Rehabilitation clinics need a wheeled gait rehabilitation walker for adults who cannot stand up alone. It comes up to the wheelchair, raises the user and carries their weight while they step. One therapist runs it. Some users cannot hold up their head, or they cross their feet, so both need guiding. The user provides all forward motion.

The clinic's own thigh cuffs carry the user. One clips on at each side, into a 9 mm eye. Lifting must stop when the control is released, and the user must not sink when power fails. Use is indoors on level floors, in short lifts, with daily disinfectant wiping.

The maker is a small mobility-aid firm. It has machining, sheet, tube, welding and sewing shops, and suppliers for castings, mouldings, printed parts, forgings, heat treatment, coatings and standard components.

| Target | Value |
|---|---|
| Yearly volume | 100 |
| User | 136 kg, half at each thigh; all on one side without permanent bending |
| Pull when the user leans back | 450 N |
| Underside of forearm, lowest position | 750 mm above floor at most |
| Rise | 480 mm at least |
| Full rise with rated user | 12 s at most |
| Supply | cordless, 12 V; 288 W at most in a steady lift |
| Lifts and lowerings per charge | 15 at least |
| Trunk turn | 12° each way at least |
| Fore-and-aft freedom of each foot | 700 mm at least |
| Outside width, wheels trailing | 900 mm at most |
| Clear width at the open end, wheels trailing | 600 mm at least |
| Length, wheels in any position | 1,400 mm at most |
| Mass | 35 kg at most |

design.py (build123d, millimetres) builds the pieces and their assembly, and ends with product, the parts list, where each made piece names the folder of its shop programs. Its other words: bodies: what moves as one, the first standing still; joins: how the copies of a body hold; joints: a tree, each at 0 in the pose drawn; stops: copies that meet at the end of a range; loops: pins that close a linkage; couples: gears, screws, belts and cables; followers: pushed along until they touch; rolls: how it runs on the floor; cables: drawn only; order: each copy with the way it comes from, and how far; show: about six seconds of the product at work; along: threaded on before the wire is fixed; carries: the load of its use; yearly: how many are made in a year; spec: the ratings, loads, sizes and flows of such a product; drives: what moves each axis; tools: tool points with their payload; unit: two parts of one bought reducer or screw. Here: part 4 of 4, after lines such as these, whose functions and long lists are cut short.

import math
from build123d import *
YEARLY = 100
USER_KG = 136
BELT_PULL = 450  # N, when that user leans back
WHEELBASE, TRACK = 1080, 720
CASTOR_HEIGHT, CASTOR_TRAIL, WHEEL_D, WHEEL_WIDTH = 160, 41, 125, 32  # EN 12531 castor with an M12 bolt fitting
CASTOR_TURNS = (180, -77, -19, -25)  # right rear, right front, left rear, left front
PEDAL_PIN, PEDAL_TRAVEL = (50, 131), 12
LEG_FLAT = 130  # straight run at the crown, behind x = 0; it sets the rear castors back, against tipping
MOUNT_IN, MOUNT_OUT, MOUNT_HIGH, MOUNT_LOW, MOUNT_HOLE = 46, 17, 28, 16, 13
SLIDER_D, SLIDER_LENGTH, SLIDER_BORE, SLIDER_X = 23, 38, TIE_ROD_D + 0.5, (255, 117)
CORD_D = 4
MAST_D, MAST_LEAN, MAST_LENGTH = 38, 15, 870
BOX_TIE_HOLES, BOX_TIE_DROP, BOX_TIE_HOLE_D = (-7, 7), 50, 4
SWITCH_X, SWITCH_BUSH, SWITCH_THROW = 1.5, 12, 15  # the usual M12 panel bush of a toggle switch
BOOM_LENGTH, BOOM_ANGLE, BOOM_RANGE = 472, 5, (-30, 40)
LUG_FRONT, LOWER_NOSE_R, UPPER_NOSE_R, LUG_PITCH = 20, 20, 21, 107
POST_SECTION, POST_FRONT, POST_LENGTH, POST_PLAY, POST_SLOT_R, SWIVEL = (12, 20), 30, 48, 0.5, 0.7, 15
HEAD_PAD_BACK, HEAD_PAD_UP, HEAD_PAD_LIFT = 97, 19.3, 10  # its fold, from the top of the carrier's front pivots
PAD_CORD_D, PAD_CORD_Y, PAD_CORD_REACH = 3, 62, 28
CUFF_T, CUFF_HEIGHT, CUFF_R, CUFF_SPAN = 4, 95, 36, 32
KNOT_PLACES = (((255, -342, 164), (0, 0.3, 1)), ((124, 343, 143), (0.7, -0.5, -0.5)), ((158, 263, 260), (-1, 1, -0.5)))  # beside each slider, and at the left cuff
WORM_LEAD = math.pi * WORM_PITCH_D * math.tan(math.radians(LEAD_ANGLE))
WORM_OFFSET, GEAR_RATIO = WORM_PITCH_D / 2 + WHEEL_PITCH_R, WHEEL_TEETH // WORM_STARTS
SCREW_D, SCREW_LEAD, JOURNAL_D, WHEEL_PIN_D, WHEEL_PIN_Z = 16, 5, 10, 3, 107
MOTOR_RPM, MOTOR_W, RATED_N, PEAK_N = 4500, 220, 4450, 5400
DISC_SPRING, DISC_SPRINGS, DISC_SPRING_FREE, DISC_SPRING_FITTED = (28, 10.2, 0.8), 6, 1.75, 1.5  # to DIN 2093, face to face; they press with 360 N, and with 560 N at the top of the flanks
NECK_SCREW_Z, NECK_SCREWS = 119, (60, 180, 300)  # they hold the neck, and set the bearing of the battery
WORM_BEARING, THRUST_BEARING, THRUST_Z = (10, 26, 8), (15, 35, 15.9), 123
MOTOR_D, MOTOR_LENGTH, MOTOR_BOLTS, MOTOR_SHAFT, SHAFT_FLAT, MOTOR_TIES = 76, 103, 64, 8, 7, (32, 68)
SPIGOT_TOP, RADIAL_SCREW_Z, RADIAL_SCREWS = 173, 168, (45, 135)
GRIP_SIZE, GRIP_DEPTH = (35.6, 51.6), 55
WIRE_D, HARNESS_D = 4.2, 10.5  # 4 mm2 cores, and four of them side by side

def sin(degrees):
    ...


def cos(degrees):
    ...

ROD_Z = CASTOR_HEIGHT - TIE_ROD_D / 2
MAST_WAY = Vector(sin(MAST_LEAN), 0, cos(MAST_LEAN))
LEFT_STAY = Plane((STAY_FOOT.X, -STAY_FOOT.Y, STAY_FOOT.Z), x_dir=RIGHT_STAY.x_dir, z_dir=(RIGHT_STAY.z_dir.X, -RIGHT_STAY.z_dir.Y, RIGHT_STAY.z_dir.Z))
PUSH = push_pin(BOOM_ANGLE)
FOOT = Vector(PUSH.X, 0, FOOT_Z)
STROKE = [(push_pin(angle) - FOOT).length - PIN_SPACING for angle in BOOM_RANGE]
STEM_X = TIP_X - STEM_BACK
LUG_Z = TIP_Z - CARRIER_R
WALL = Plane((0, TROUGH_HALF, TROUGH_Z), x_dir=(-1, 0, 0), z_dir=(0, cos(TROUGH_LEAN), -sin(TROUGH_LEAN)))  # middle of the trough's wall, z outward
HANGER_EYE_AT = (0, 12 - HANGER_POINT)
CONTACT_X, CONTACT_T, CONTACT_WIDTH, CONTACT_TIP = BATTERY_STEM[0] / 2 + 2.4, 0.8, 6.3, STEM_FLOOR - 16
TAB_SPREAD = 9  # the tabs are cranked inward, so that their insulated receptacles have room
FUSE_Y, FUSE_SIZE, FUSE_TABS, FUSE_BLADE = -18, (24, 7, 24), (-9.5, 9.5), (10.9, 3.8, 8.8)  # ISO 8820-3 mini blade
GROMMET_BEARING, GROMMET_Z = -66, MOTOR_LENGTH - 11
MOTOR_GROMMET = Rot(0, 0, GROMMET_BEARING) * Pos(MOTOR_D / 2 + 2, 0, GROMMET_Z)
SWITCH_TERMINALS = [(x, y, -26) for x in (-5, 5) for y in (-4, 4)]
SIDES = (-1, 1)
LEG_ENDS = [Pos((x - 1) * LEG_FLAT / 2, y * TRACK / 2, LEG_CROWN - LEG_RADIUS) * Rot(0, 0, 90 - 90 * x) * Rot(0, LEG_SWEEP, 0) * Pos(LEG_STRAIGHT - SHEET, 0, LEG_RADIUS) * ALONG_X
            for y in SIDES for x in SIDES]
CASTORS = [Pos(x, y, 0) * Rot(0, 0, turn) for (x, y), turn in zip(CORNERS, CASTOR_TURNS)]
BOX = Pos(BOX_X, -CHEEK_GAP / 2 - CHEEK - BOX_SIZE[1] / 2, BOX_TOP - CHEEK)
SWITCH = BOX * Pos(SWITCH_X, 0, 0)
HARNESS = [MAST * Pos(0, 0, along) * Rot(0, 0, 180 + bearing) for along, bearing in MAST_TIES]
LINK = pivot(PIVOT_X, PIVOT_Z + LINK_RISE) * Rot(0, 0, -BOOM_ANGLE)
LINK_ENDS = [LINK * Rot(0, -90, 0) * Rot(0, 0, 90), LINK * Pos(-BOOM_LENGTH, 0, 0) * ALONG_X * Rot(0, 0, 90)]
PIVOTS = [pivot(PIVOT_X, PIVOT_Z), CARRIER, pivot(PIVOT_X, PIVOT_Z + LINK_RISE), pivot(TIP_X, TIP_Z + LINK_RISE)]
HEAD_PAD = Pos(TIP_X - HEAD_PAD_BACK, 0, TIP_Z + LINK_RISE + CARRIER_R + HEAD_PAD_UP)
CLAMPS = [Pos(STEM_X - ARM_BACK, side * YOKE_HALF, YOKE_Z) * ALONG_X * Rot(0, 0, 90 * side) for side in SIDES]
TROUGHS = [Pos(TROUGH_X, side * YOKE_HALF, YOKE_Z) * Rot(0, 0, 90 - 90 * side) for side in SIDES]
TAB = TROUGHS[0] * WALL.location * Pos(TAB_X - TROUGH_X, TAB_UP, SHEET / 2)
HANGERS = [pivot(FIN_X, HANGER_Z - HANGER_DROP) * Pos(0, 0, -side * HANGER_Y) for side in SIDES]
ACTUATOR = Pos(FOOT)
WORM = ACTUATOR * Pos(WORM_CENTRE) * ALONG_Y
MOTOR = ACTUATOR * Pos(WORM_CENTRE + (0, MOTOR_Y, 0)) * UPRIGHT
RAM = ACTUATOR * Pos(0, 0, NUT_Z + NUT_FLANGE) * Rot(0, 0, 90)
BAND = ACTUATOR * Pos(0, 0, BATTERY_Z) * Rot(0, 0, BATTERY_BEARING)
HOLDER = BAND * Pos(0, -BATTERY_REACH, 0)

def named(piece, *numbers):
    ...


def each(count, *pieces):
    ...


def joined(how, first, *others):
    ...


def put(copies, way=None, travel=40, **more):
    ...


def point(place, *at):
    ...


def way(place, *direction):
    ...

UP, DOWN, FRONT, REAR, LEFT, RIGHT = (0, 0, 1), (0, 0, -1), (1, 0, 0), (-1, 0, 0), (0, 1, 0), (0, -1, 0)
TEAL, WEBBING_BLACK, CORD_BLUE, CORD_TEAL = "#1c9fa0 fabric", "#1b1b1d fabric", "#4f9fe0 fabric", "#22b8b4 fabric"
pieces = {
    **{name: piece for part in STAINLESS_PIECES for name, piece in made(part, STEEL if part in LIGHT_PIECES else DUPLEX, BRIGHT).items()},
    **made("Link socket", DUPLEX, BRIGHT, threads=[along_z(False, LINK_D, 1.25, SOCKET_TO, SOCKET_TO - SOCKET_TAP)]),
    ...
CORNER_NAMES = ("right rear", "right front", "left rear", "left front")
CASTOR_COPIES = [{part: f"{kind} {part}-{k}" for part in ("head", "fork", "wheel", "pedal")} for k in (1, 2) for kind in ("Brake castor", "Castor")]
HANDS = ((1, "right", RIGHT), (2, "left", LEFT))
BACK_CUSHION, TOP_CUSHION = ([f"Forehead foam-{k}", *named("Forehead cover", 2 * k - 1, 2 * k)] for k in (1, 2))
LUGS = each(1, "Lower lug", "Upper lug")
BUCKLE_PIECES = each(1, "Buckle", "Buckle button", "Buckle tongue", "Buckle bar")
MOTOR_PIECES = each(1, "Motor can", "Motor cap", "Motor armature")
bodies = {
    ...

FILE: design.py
    "yoke": each(1, "Stem", "Stem collar", "Collar pin", "Yoke hub", "Stop post", "Pocket hem", "Pocket lip", "Strap tail", "Trough rib", "Belt tab", "Back belt", "Belt plate") + BUCKLE_PIECES
            + BACK_CUSHION + each(2, "Pad cord", "Yoke tube", "Arm", "Grip tape", "End plug", "Arm clamp", "Clamp screw", "Slide tube", "Slide plug", "Trough", "Fin", "Hook facing", "Arm pad front cover", "Arm pad rear cover",
                                  "Arm pad sleeve", "Arm pad foam", "Arm strap", "Loop tape", "Slide pin", "Hanger", "Hanger plate", "Belt screw")
            + each(4, "Trough rail", "Strap screw") + each(6, "Strap washer", "Strap nut"),
    "top cushion": TOP_CUSHION,
    "actuator": each(1, "Gear housing", "Neck", "Shaft seal", "Roller clutch", "Clutch ring", "Worm bearing outer ring", "Worm cover", "Motor can", "Motor cap", "Shaft cap", "Thrust bearing outer ring", "Thrust circlip", "Cover tube",
                     "Guide collar", "Seal", "Band clamp", "Battery sleeve", "Battery band", "Battery holder", "Fuse holder", "Fuse", "Battery")
                + each(2, "Shaft bush", "Motor bolt", "Motor tie", "Tube screw", "Holder screw", "Battery contact", "Battery terminal", "Battery latch") + each(3, "Neck screw") + each(4, "Cover screw") + named("Pivot bush", 9, 10),
    # The ball cage travels with the nut, and also turns in it at about half the screw's speed
    "ram": each(1, "Output tube", "Ball nut", "Ball cage", "Guide ring", "Tube plug", "Jam nut", "Rod end") + each(4, "Ram pin"),
    # The brake drum turns with the screw while it lifts, and stands still while it lowers
    # The wheel turns with the screw until an overload lifts its notches off the pin
    "spindle": each(1, "Ball screw", "Worm wheel", "Drive collar", "Wheel pin", "Spring shim", "Spring clip", "Brake disc", "Disc pin", "Brake drum", "Thrust bearing inner ring")
               + each(2, "Stroke pin") + each(DISC_SPRINGS, "Disc spring") + ["Shaft bush-3"],
    "rotor": each(1, "Worm", "Worm bearing inner ring", "Worm clip", "Coupling", "Motor armature"),
    "lever": ["Switch lever-1"],
    **{f"{side} slider": [f"Slider-{k}", f"Tether knot-{k}"] for k, side, _ in HANDS},
    "left cuff": ["Ankle cuff-2", "Cuff strap-2", "Cuff tab-2", "Tether knot-3"],
    **{f"{corner} {part}": [copies[part]] for corner, copies in zip(CORNER_NAMES, CASTOR_COPIES) for part in ("fork", "wheel", "pedal")},
}

# All welds are TIG. The frame is passivated by brush, so that no acid reaches the sliders, which are captive on the tie rods.
joins = [
    *joined("weld", "Crossmember-1", "Crossmember liner-1", "Mast-1", *each(2, "Foot lug", "Leg", "Gusset")),
    *joined("weld", "Mast-1", "Mast liner-1", "Mast cap-1", "Right stay-1", "Left stay-1", *each(2, "Foot lug", "Mast cheek")),
    *joined("weld", "Leg-1", "Right stay-1", "Gusset-1", *named("Leg cap", 1, 2), *named("Castor mount", 1, 2)),
    *joined("weld", "Leg-2", "Left stay-1", "Gusset-2", *named("Leg cap", 3, 4), *named("Castor mount", 3, 4)),
    *joined("weld", "Tie rod-1", *named("Castor mount", 1, 2)),
    *joined("weld", "Tie rod-2", *named("Castor mount", 3, 4)),
    *joined("weld", "Switch bracket-1", "Mast cheek-1"),
    *joined("rests", "Ankle cuff-1", "Leg-1", "Gusset-1", "Right stay-1"),  # stowed round its stay; for use its hook tape is opened
    *joined("tie", "Mast-1", *each(3, "Mast tie")),
    *joined("tie", "Switch cover-1", "Box tie-1"),
    *joined("tie", "Link sleeve-2", "Link tie-1"),
    *[join for side in each(2, "Boom side") for join in joined("weld", side, "Boom top-1", "Boom rear strip-1", "Boom front strip-1", "Boom well-1", *named("Pivot boss", 1, 2))],
    *joined("weld", "Boom front strip-1", "Boom well-1", "Pivot boss-1"),
    *joined("weld", "Boom rear strip-1", "Boom well-1", "Pivot boss-2"),
    *joined("weld", "Boom top-1", *named("Pivot boss", 1, 2)),
    *[join for k in range(1, 5) for join in joined("press", f"Pivot boss-{k}", *named("Pivot bush", 2 * k - 1, 2 * k))],
    *[join for cheek in each(2, "Carrier cheek") for join in joined("weld", cheek, "Carrier web-1", *LUGS)],
    *joined("weld", "Carrier web-1", *LUGS),
    *[[f"Stem bush-{k + 1}", lug, "press"] for k, lug in enumerate(LUGS)],
    *[join for foam, *covers in (BACK_CUSHION, TOP_CUSHION) for join in (*joined("sew", *covers), *joined("glue", foam, *covers))],
    *joined("sew", "Forehead cover-2", "Forehead cover-4", "Pocket hem-1", "Pocket lip-1"),
    *[join for k in (1, 2) for join in ([f"Pad cord-{k}", "Forehead cover-2", "sew"], [f"Pad cord-{k}", f"Yoke tube-{k}", "tie"])],
    *joined("weld", "Yoke hub-1", "Stop post-1", *each(2, "Yoke tube")),
    *joined("press", "Stem-1", "Yoke hub-1", "Collar pin-1"),
    *joined("press", "Stem collar-1", "Collar pin-1"),
    *[[f"{first}-{k}", f"{second}-{k}", how] for k in (1, 2) for first, second, how in (
        ("Cuff strap", "Ankle cuff", "sew"), ("Cuff tab", "Cuff strap", "sew"), ("Link sleeve", "Link socket", "press"),
        ("Yoke tube", "Arm", "weld"), ("Grip tape", "Arm", "glue"), ("End plug", "Arm", "press"), ("Slide plug", "Slide tube", "press"),
        ("Slide pin", "Slide tube", "press"),
        ("Arm clamp", "Arm", "clamp"), ("Arm", "Slide tube", "clamp"),  # slackened, a support slides between the ends of its pin's slots
        ("Fin", "Slide tube", "weld"), ("Hook facing", "Trough", "glue"),
        ("Arm pad front cover", "Arm pad sleeve", "sew"), ("Arm pad rear cover", "Arm pad sleeve", "sew"), ("Arm pad foam", "Arm pad sleeve", "glue"), ("Arm strap", "Arm pad sleeve", "sew"),
        ("Loop tape", "Arm strap", "sew"), ("Arm strap", "Slide tube", "tie"))],  # the tube runs through the strap's bar-tacked eye
    *[join for k in (1, 2) for rail in named("Trough rail", 2 * k - 1, 2 * k) for join in joined("weld", rail, f"Slide tube-{k}", f"Trough-{k}")],
    *[[f"Link socket-{k}", f"Pivot boss-{k + 2}", "weld"] for k in (1, 2)],
    *joined("weld", "Belt tab-1", "Trough-1"),
    *joined("weld", "Trough rib-1", "Trough-1", "Slide tube-1", "Belt tab-1"),
    *joined("sew", "Strap tail-1", "Arm strap-2"),
    *joined("press", "Gear housing-1", *each(2, "Shaft bush"), *named("Pivot bush", 9, 10), "Worm bearing outer ring-1"),
    *joined("press", "Neck-1", "Thrust bearing outer ring-1", "Roller clutch-1", "Shaft seal-1"),
    *joined("press", "Brake drum-1", "Thrust bearing inner ring-1", "Shaft bush-3"),
    *joined("press", "Worm-1", "Worm bearing inner ring-1"),
    *joined("press", "Ball screw-1", "Wheel pin-1", "Disc pin-1", *each(2, "Stroke pin")),
    *joined("press", "Drive collar-1", "Wheel pin-1"),
    *joined("press", "Brake disc-1", "Disc pin-1"),
    *joined("press", "Ball nut-1", *named("Ram pin", 1, 2)),
    *joined("press", "Tube plug-1", *named("Ram pin", 3, 4)),
    *joined("press", "Guide collar-1", "Cover tube-1"),
    *joined("clamp", "Guide collar-1", "Band clamp-1"),
    *joined("press", "Motor cap-1", "Shaft cap-1"),
    *joined("tie", "Motor can-1", *each(2, "Motor tie")),
    *joined("weld", "Battery band-1", "Battery sleeve-1"),
    *joined("glue", "Battery holder-1", "Fuse holder-1"),
    *joined("snap", "Battery holder-1", *each(2, "Battery latch", "Battery contact")),
]

SLIDER_ENDS = [end * (WHEELBASE / 2 - MOUNT_IN - SLIDER_LENGTH / 2) - LEG_FLAT / 2 for end in SIDES]


def hinge(name, on, moves, at, axis, **more):
    return {"name": name, "type": "hinge", "on": on, "moves": moves, "at": at, "axis": axis, **more}


joints = [
    hinge("actuator tilt", "frame", "actuator", FOOT, LEFT),
    {"name": "stroke", "type": "slide", "on": "actuator", "moves": "ram", "at": RAM.position, "axis": UP, "range": STROKE},
    hinge("boom", "frame", "boom", PIVOTS[0].position, LEFT),
    hinge("carrier", "boom", "carrier", PIVOTS[1].position, LEFT),
    hinge("upper link", "frame", "upper link", PIVOTS[2].position, LEFT),
    hinge("yoke swivel", "carrier", "yoke", (STEM_X, 0, LUG_Z + LUG_PITCH / 2), UP, range=[-SWIVEL, SWIVEL]),
    hinge("pad fold", "yoke", "top cushion", HEAD_PAD.position, RIGHT, range=[0, HEAD_PAD_LIFT], flexes="Forehead cover-4"),
    hinge("spindle", "actuator", "spindle", point(ACTUATOR, 0, 0, THRUST_Z), UP),
    hinge("rotor", "actuator", "rotor", WORM.position, LEFT),
    hinge("switch", "frame", "lever", point(SWITCH, 0, 0, 7), LEFT, range=[-SWITCH_THROW, SWITCH_THROW], holds_by="hand"),  # its own spring centres it
    *[{"name": f"{side} slider", "type": "slide", "on": "frame", "moves": f"{side} slider", "at": (x, out[1] * TRACK / 2, ROD_Z), "axis": FRONT,
       "range": [end - x for end in SLIDER_ENDS]} for (_, side, out), x in zip(HANDS, SLIDER_X)],
    # The stowed left cuff hangs captive on its stay like a bead; for use its hook tape is opened
    {"name": "left cuff", "type": "slide", "on": "frame", "moves": "left cuff", "at": LEFT_STAY.origin + LEFT_STAY.z_dir * CUFF_HEIGHT, "axis": LEFT_STAY.z_dir,
     "range": [0, CUFF_HEIGHT], "slack": True},
    *[joint for corner, place, copies in zip(CORNER_NAMES, CASTORS, CASTOR_COPIES) for joint in (
        hinge(f"{corner} swivel", "frame", f"{corner} fork", point(place, 0, 0, 141), UP),
        hinge(f"{corner} wheel", f"{corner} fork", f"{corner} wheel", point(place, CASTOR_TRAIL, 0, WHEEL_D / 2), way(place, 0, 1, 0)),
        hinge(f"{corner} lock", f"{corner} fork", f"{corner} pedal", point(place, PEDAL_PIN[0], 0, PEDAL_PIN[1]), way(place, 0, 1, 0), range=[0, PEDAL_TRAVEL],
              holds_by=[copies["pedal"], copies["fork"]]))],
]


def bolt(name, k, *shims):
    """A pivot bolt from the left, with its washer and locknut from the right."""
    return [put(name, LEFT, 70), *[put(copy, RIGHT, 20) for copy in (*shims, f"Pivot washer-{k}", f"Pivot nut-{k}")]]


def bushes(first):
    return [put(f"Pivot bush-{first}", RIGHT, 20), put(f"Pivot bush-{first + 1}", LEFT, 20)]


def group(name, *steps):
    return {"group": name, "steps": list(steps)}


def forearm_support(k, side, out):
    place, wall = TROUGHS[k - 1], way(TROUGHS[k - 1] * WALL.location, 0, 0, 1)
    return [
        group(f"{side} arm pad", put(f"Arm pad foam-{k}"), put(f"Arm pad sleeve-{k}", in_place="wound"), put(f"Arm pad front cover-{k}", FRONT), put(f"Arm pad rear cover-{k}", REAR)),
        group(f"{side} support", put(f"Trough-{k}"), put(named("Trough rail", 2 * k - 1, 2 * k), DOWN), put(f"Slide tube-{k}", DOWN), put(f"Fin-{k}", DOWN),
              *[put("Belt tab-1", wall), put("Trough rib-1", out)] * (k == 1), put(f"Slide plug-{k}", REAR, 20), put(f"Hook facing-{k}", wall),
              put(f"Hanger plate-{k}", DOWN, 60), put(f"Hanger-{k}", in_place="threaded"),
              put(named("Strap washer", 5, 6), LEFT, 10) if k == 1 else put(BUCKLE_PIECES, LEFT),
              put(named("Strap screw", 2 * k - 1, 2 * k), LEFT, 20), put(named("Strap washer", 2 * k - 1, 2 * k), RIGHT, 12), put(named("Strap nut", 2 * k - 1, 2 * k), RIGHT, 12),
              put(f"@{side} arm pad", UP, 100), put(f"Arm strap-{k}", in_place="threaded"), put(f"Loop tape-{k}", in_place="wound")),
        put(f"@{side} support", REAR, 140), put(f"Slide pin-{k}", out, 35), put(f"Clamp screw-{k}", way(CLAMPS[k - 1], 0, 1, 0), 25)]


TAB_OUT, BAND_OUT = way(TAB, 0, 0, 1), way(BAND, 1, 0, 0)
order = [
    put("Crossmember-1"), put("Crossmember liner-1", RIGHT, 620), put("Foot lug-1", RIGHT, 360), put("Foot lug-2", LEFT, 360),
    *[put(f"Leg-{k}", out) for k, _, out in HANDS],
    *[put(f"Leg cap-{k + 1}", way(place, 0, 0, 1), 10) for k, place in enumerate(LEG_ENDS)],
    put(each(4, "Castor mount"), DOWN), put(each(2, "Gusset"), UP),
    put("Mast-1", MAST_WAY, 120), put("Mast liner-1", MAST_WAY, 650), put("Mast cap-1", MAST_WAY),
    put("Right stay-1", (-1, -0.1, 0.3), 80), put("Left stay-1", (-1, 0.1, 0.3), 80), put("Mast cheek-1", RIGHT), put("Mast cheek-2", LEFT),
    put("Switch bracket-1", RIGHT),
    *[step for k, side, _ in HANDS for step in (group(f"{side} tie rod", put(f"Tie rod-{k}"), put(f"Slider-{k}", FRONT, 400)), put(f"@{side} tie rod", DOWN))],
    *[put(list(copies.values()), DOWN) for copies in CASTOR_COPIES], put(each(4, "Castor lock washer"), UP), put(each(4, "Castor screw"), UP),

    group("brake drum", put("Brake drum-1"), put("Shaft bush-3", UP, 20)),
    group("screw", put(each(1, "Ball screw", "Ball nut", "Ball cage")), put(each(2, "Stroke pin"), RIGHT), put("Brake disc-1", DOWN, 110), put("Disc pin-1", RIGHT)),
    group("spindle", put("Neck-1"), put(each(1, "Thrust bearing inner ring", "Thrust bearing outer ring"), UP, 60), put("Thrust circlip-1", UP), put("Roller clutch-1", UP), put("Clutch ring-1", UP),
          put("@brake drum", UP, 60), put("Shaft seal-1", DOWN, 20), put("@screw", UP, 110), put("Drive collar-1", DOWN, 60), put("Wheel pin-1", RIGHT), put("Worm wheel-1", DOWN),
          *[put(spring, DOWN, 25) for spring in reversed(each(DISC_SPRINGS, "Disc spring"))], put("Spring shim-1", DOWN, 20), put("Spring clip-1", REAR, 20)),
    group("worm", put("Worm-1"), put(each(1, "Worm bearing inner ring", "Worm bearing outer ring"), LEFT), put("Worm clip-1", REAR, 20)),
    group("collar", put("Guide collar-1"), put("Seal-1", UP, 20)),
    group("battery mount", put("Battery sleeve-1"), put("Battery band-1", way(BAND, 0, -1, 0)), put("Battery holder-1", UP, 70), put(each(2, "Holder screw"), BAND_OUT, 15),
          put(each(2, "Battery contact"), UP, 90), put(each(1, "Fuse holder", "Fuse"), DOWN)),
    group("actuator", put("Gear housing-1"), *bushes(9), put("Shaft bush-1", UP, 60), put("Shaft bush-2", RIGHT), put("@spindle", UP, 60),
          *[put(f"Neck screw-{k + 1}", (cos(turn), sin(turn), 0), 15) for k, turn in enumerate(NECK_SCREWS)],
          put("@worm", LEFT, 80, lead=WORM_LEAD, at=WORM.position), put("Worm cover-1", LEFT), put(each(4, "Cover screw"), LEFT),
          put("Coupling-1", RIGHT), put(MOTOR_PIECES, RIGHT), put(each(2, "Motor bolt"), RIGHT, 120), put("Shaft cap-1", RIGHT),
          put("Guide ring-1", UP, 200), put("Output tube-1", UP, 200), put("Tube plug-1", UP), put(named("Ram pin", 1, 3), REAR, 20), put(named("Ram pin", 2, 4), FRONT, 20),
          put("Cover tube-1", UP, 500), put("@battery mount", UP, 540),
          *[put(f"Tube screw-{k + 1}", (cos(turn), sin(turn), 0), 20) for k, turn in enumerate(RADIAL_SCREWS)],
          put("@collar", UP, 220), put("Band clamp-1", UP, 200),
          group("rod end", put(each(1, "Rod end", "Rod end ball")), put("Jam nut-1", DOWN)), put("@rod end", UP)),
    put("@actuator", (-1, 0, 0.3), 150), *bolt("Foot bolt-1", 5, "Foot shim-1"),

    group("boom", put("Boom side-2"), put(named("Pivot boss", 1, 2), RIGHT), put("Boom well-1", RIGHT), put(each(1, "Boom top", "Boom rear strip", "Boom front strip"), RIGHT), put("Boom side-1", RIGHT),
          *bushes(1), *bushes(3), put(each(2, "Shim"), DOWN)),
    put("@boom", None, path=[(-1, 0, 45), (-60, 0, 0)]), *bolt("Pivot bolt-1", 1), put("Shim-4", LEFT, 20), *bolt("Rod end bolt-1", 6, "Shim-3"),
    group("carrier", put("Carrier cheek-1"), put(LUGS, REAR, 60), put("Carrier web-1", REAR), put("Carrier cheek-2", FRONT, 60), put("Stem bush-1", DOWN), put("Stem bush-2", UP)),
    put("@carrier", REAR, 60), *bolt("Pivot bolt-2", 2),
    *[group(f"link eye {k}", put(f"Pivot boss-{k + 2}"), put(f"Link socket-{k}", way(LINK_ENDS[k - 1], 0, 0, 1)), *bushes(3 + 2 * k),
            put(f"Link sleeve-{k}", way(LINK_ENDS[k - 1], 0, 0, 1))) for k in (1, 2)],
    group("upper link", put("Link rod-1"), *[put(copy, way(LINK_ENDS[k - 1], 0, 0, -1)) for k in (1, 2) for copy in (f"Link nut-{k}", f"@link eye {k}")]),
    put("@upper link", UP), *bolt("Pivot bolt-3", 3), *bolt("Pivot bolt-4", 4),

    group("yoke", put("Yoke hub-1"), put("Stop post-1", FRONT), *[put(f"{piece}-{k}", out) for piece in ("Yoke tube", "Arm") for k, _, out in HANDS], put("Stem-1", DOWN, 180),
          put(each(2, "End plug"), FRONT), put(each(2, "Arm clamp"), REAR)),
    put("@yoke", DOWN, 150), put("Stem collar-1", UP), put("Collar pin-1", REAR),
    *[step for hand in HANDS for step in forearm_support(*hand)], put(each(2, "Grip tape"), in_place="wound"),
    # Pieces of cloth that are sewn together are sewn on the bench, and go on as one
    put("Strap tail-1", LEFT), put("Back belt-1", in_place="threaded"), put("Belt plate-1", way(TAB, 0, 1, 0), 60), put(each(2, "Belt screw"), TAB_OUT, 20), put(named("Strap nut", 5, 6), -TAB_OUT, 15),
    *[step for name, (foam, outer, inner), out in (("back cushion", BACK_CUSHION, Vector(REAR)), ("top cushion", TOP_CUSHION, Vector(UP)))
      for step in (group(name, put(foam), put(outer, out), put(inner, -out), *[put(each(1, "Pocket hem", "Pocket lip"), -out)] * (out == Vector(REAR))), put(f"@{name}", out))],
    put(each(2, "Pad cord"), in_place="tied"),
    *[put(f"{piece}-{k}", in_place="wound") for k in (1, 2) for piece in ("Ankle cuff", "Cuff strap", "Cuff tab")], put(each(3, "Tether knot"), in_place="tied"),
    put(each(1, "Switch", "Switch lever"), None, path=[(0, 0, -36), (0, -50, 0)]), put("Switch nut-1", UP), put("Switch cover-1", RIGHT), put(each(2, "Box screw"), REAR, 12),
    put(["Box tie-1", "Link tie-1", *each(3, "Mast tie"), *each(2, "Motor tie")], in_place="tied"),
    put(["Battery-1", *each(2, "Battery terminal", "Battery latch")], UP, 55),
]


def via(body, place, at, heading):
    return [body, point(place, *at), way(place, *heading).normalized()]


def back(route):
    return [[body, at, -heading] for body, at, heading in reversed(route)]


def down_the_mast(across, out):
    """One of the harness's four cores, from its tab on the switch to the slack loop under the lowest tie."""
    x, y = across * (WIRE_D + 0.1) / 2, out * (WIRE_D + 0.1) / 2
    tab = SWITCH_TERMINALS[(across < 0) * 2 + (out < 0)]
    return [via("frame", SWITCH, tab, DOWN), via("frame", BOX, (-x, -6 - y, -BOX_TIE_DROP), DOWN), via("frame", BOX, (-12 - x, 2 - y, -82 + x / 2), (-0.6, 0.3, -1)),
            via("frame", BOX, (-32 - x, 16 - y, -114 + x / 2), (-0.35, 0.6, -1)),
            *[via("frame", place, ((MAST_D + HARNESS_D) / 2 + x, y, 0), DOWN) for place in reversed(HARNESS)]]


def motor_lead(side):
    """Along the can under its ties, and round it into the grommet."""
    under_ties = [via("actuator", MOTOR, (MOTOR_D / 2 + WIRE_D + 0.3, side * (WIRE_D + 0.1) / 2, z), UP) for z in MOTOR_TIES]
    return [via("actuator", ACTUATOR, (40 - 3 * side, -42, 48 + 3 * side), (-0.3, -1, 0)), *under_ties,
            via("actuator", MOTOR_GROMMET_PLACE * Rot(0, 0, 38), (MOTOR_D / 2 + 4, 0, side * 2.5), (0, -1, 0.3)), via("actuator", MOTOR * MOTOR_GROMMET, (1, 0, side * 2.5), RIGHT)]


def tether(k, side, cuff_body, last_turn, run, end):
    """Knotted in the slider's groove, and sewn to the cuff."""
    place, radius = Pos(SLIDER_X[k - 1], (2 * k - 3) * TRACK / 2, ROD_Z), SLIDER_D / 2
    knot = [via(f"{side} slider", place * Rot(turn, 0, 0), (0, 0, radius), RIGHT) for turn in range(last_turn - 330, last_turn + 1, 55)]
    return {"d": CORD_D, "finish": CORD_TEAL, "through": [*knot, *[via("frame", Location(), *step) for step in run], via(cuff_body, Location(), *end)]}


def core(*routes):
    return {"d": WIRE_D, "finish": "black rubber", "through": [step for route in routes for step in route]}


MOTOR_GROMMET_PLACE = MOTOR * Rot(0, 0, GROMMET_BEARING) * Pos(0, 0, GROMMET_Z)

PLUS, MINUS = ([via("actuator", HOLDER, (side * TAB_SPREAD, 0, CONTACT_TIP), DOWN), via("actuator", HOLDER, (side * TAB_SPREAD, 0, -GRIP_DEPTH - 3), DOWN)] for side in (1, -1))
FUSE_IN, FUSE_OUT = ([via("actuator", HOLDER, (x, FUSE_Y, -GRIP_DEPTH - 8), DOWN)] for x in FUSE_TABS)
FRONT_TIE = LINK * Pos(-392, 0, 0)

# Supply: one rail, 12 V from the NiMH pack (3 Ah), through a 30 A blade fuse in the plus core: 19 A at the rated load, 25 A to break away, 23 A when the overload clutch lets go.
# The motor is its only load; its driver is the spring-centred reversing switch, which cuts it as soon as the hand lets go.
# Four 4 mm2 cores run up the mast: plus and minus to the switch, and two back to the motor. There is no board, encoder or brake lead:
# the nut freewheels at both ends of the stroke, and the load brake is mechanical.
cables = [
    core(PLUS, [via("actuator", HOLDER, (0, FUSE_Y / 2, -GRIP_DEPTH - 36), (-1, -1, 0))], back(FUSE_IN)),
    core(FUSE_OUT, [via("actuator", HOLDER, (18, 8, -GRIP_DEPTH - 56), (0.6, 1, 0))], back(down_the_mast(1, 1))),
    core(MINUS, [via("actuator", HOLDER, (4, 16, -GRIP_DEPTH - 62), (1, 1.2, 0))], back(down_the_mast(1, -1))),
    core(down_the_mast(-1, 1), motor_lead(1)),
    core(down_the_mast(-1, -1), motor_lead(-1)),
    tether(1, "right", "frame", 270, [((250, -339, 196), (-1, 0.3, 0.8)), ((200, -334, 208), (-1, 0, 0.2))], ((175, -332, 234), UP)),
    tether(2, "left", "left cuff", 90, [((132, 338, 140), (1, -0.5, 0)), ((151, 318, 196), (-0.3, -0.5, 1)), ((135, 296, 243), (0, -0.6, 1)), (KNOT_PLACES[2][0], (1, -1, 0.5))], ((189, 241, 275), (1, -0.5, 0.3))),
    {"d": PAD_CORD_D, "finish": CORD_BLUE, "through": [via("top cushion", HEAD_PAD, (174, 10, -4), DOWN), via("upper link", FRONT_TIE, (0, -6, 0), UP),
                                                      via("top cushion", HEAD_PAD, (174, -10, -4), UP)]},
    {"d": PAD_CORD_D, "finish": CORD_BLUE, "through": [via("upper link", FRONT_TIE, (0, 0, 7), (-1, -0.7, 0.4)), via("upper link", FRONT_TIE, (-56, -40, 20), (-1, -0.8, 0))]},
]
TRAILING = {f"{corner} swivel": (180 - turn + 180) % 360 - 180 for corner, turn in zip(CORNER_NAMES, CASTOR_TURNS)}

product = {
    "name": "Sit-to-stand gait walker",
    "yearly": YEARLY,
    "pieces": pieces,
    "bodies": bodies,
    "joins": joins,
    "joints": joints,
    "loops": [{"between": ["ram", "boom"], "at": PUSH, "axis": LEFT}, {"between": ["upper link", "carrier"], "at": PIVOTS[3].position, "axis": LEFT}],
    "couples": [{"follows": "spindle", "drive": "stroke", "ratio": -360 / SCREW_LEAD, "between": ["Ball screw-1", "Ball cage-1"], "unit": True},
                {"follows": "rotor", "drive": "spindle", "ratio": GEAR_RATIO, "between": ["Worm-1", "Worm wheel-1"]}],
    "stops": [*[{"joint": "stroke", "at": end, "between": ["Ball cage-1", f"Stroke pin-{k + 1}"]} for k, end in enumerate(STROKE)],
              *[{"joint": "yoke swivel", "at": side * SWIVEL, "between": ["Stop post-1", "Lower lug-1"]} for side in SIDES],
              *[{"joint": f"{side} slider", "at": end - x, "between": [f"Slider-{k}", f"Castor mount-{2 * k - (end < 0)}"]}
                for (k, side, _), x in zip(HANDS, SLIDER_X) for end in SLIDER_ENDS]],
    # The rated force takes 0.37 N m of the motor's 0.47. The overload clutch sets the peak, and the brake is the disc on its one-way drum.
    "drives": [{"joint": "stroke", "by": ["Motor can-1", "Motor armature-1"], "rated": RATED_N, "peak": PEAK_N, "speed": round(MOTOR_RPM / 60 / GEAR_RATIO * SCREW_LEAD), "brake": True}],
    "tools": [{"on": copy, "at": point(place, *HANGER_EYE_AT, 0), "payload_kg": USER_KG / len(HANGERS)} for copy, place in zip(each(2, "Hanger plate"), HANGERS)],
    "cables": cables,
    "followers": [{"joint": "pad fold", "between": ["Forehead cover-4", "Link nut-2"], "toward": -1}],
    "rolls": {"along": FRONT, "wheels": [[f"{corner} wheel", copies["wheel"]] for corner, copies in zip(CORNER_NAMES, CASTOR_COPIES)]},
    "carries": [{"on": each(2, "Hanger plate"), "newtons": round(USER_KG * 9.81)}],
    "spec": {"grams": 31000, "volts": 12, "watts": 288, "loads": [{"on": "Belt tab-1", "newtons": BELT_PULL, "way": (-1, 1, 0)}],
             "work": [{"drive": "stroke", "by": "motor", "out": "boom", "travel": BOOM_RANGE[1] - BOOM_RANGE[0], "newtons": round(USER_KG * 9.81 * BOOM_LENGTH), "rated": RATED_N}]},
    "order": order,
    "show": [{"move": {"switch": -SWITCH_THROW}, "seconds": 0.2}, {"move": {"stroke": STROKE[0]}, "seconds": 1.3},
             {"move": {"switch": SWITCH_THROW}, "seconds": 0.3}, {"move": {"stroke": STROKE[1]}, "seconds": 2},
             {"move": {"switch": 0, **TRAILING}, "seconds": 0.6},
             {"move": {"roll": 200, "yoke swivel": 10, "right slider": -40, "left slider": 40}, "seconds": 0.8},
             {"move": {"roll": 400, "yoke swivel": -10, "right slider": 0, "left slider": 0}, "seconds": 0.8}],
}
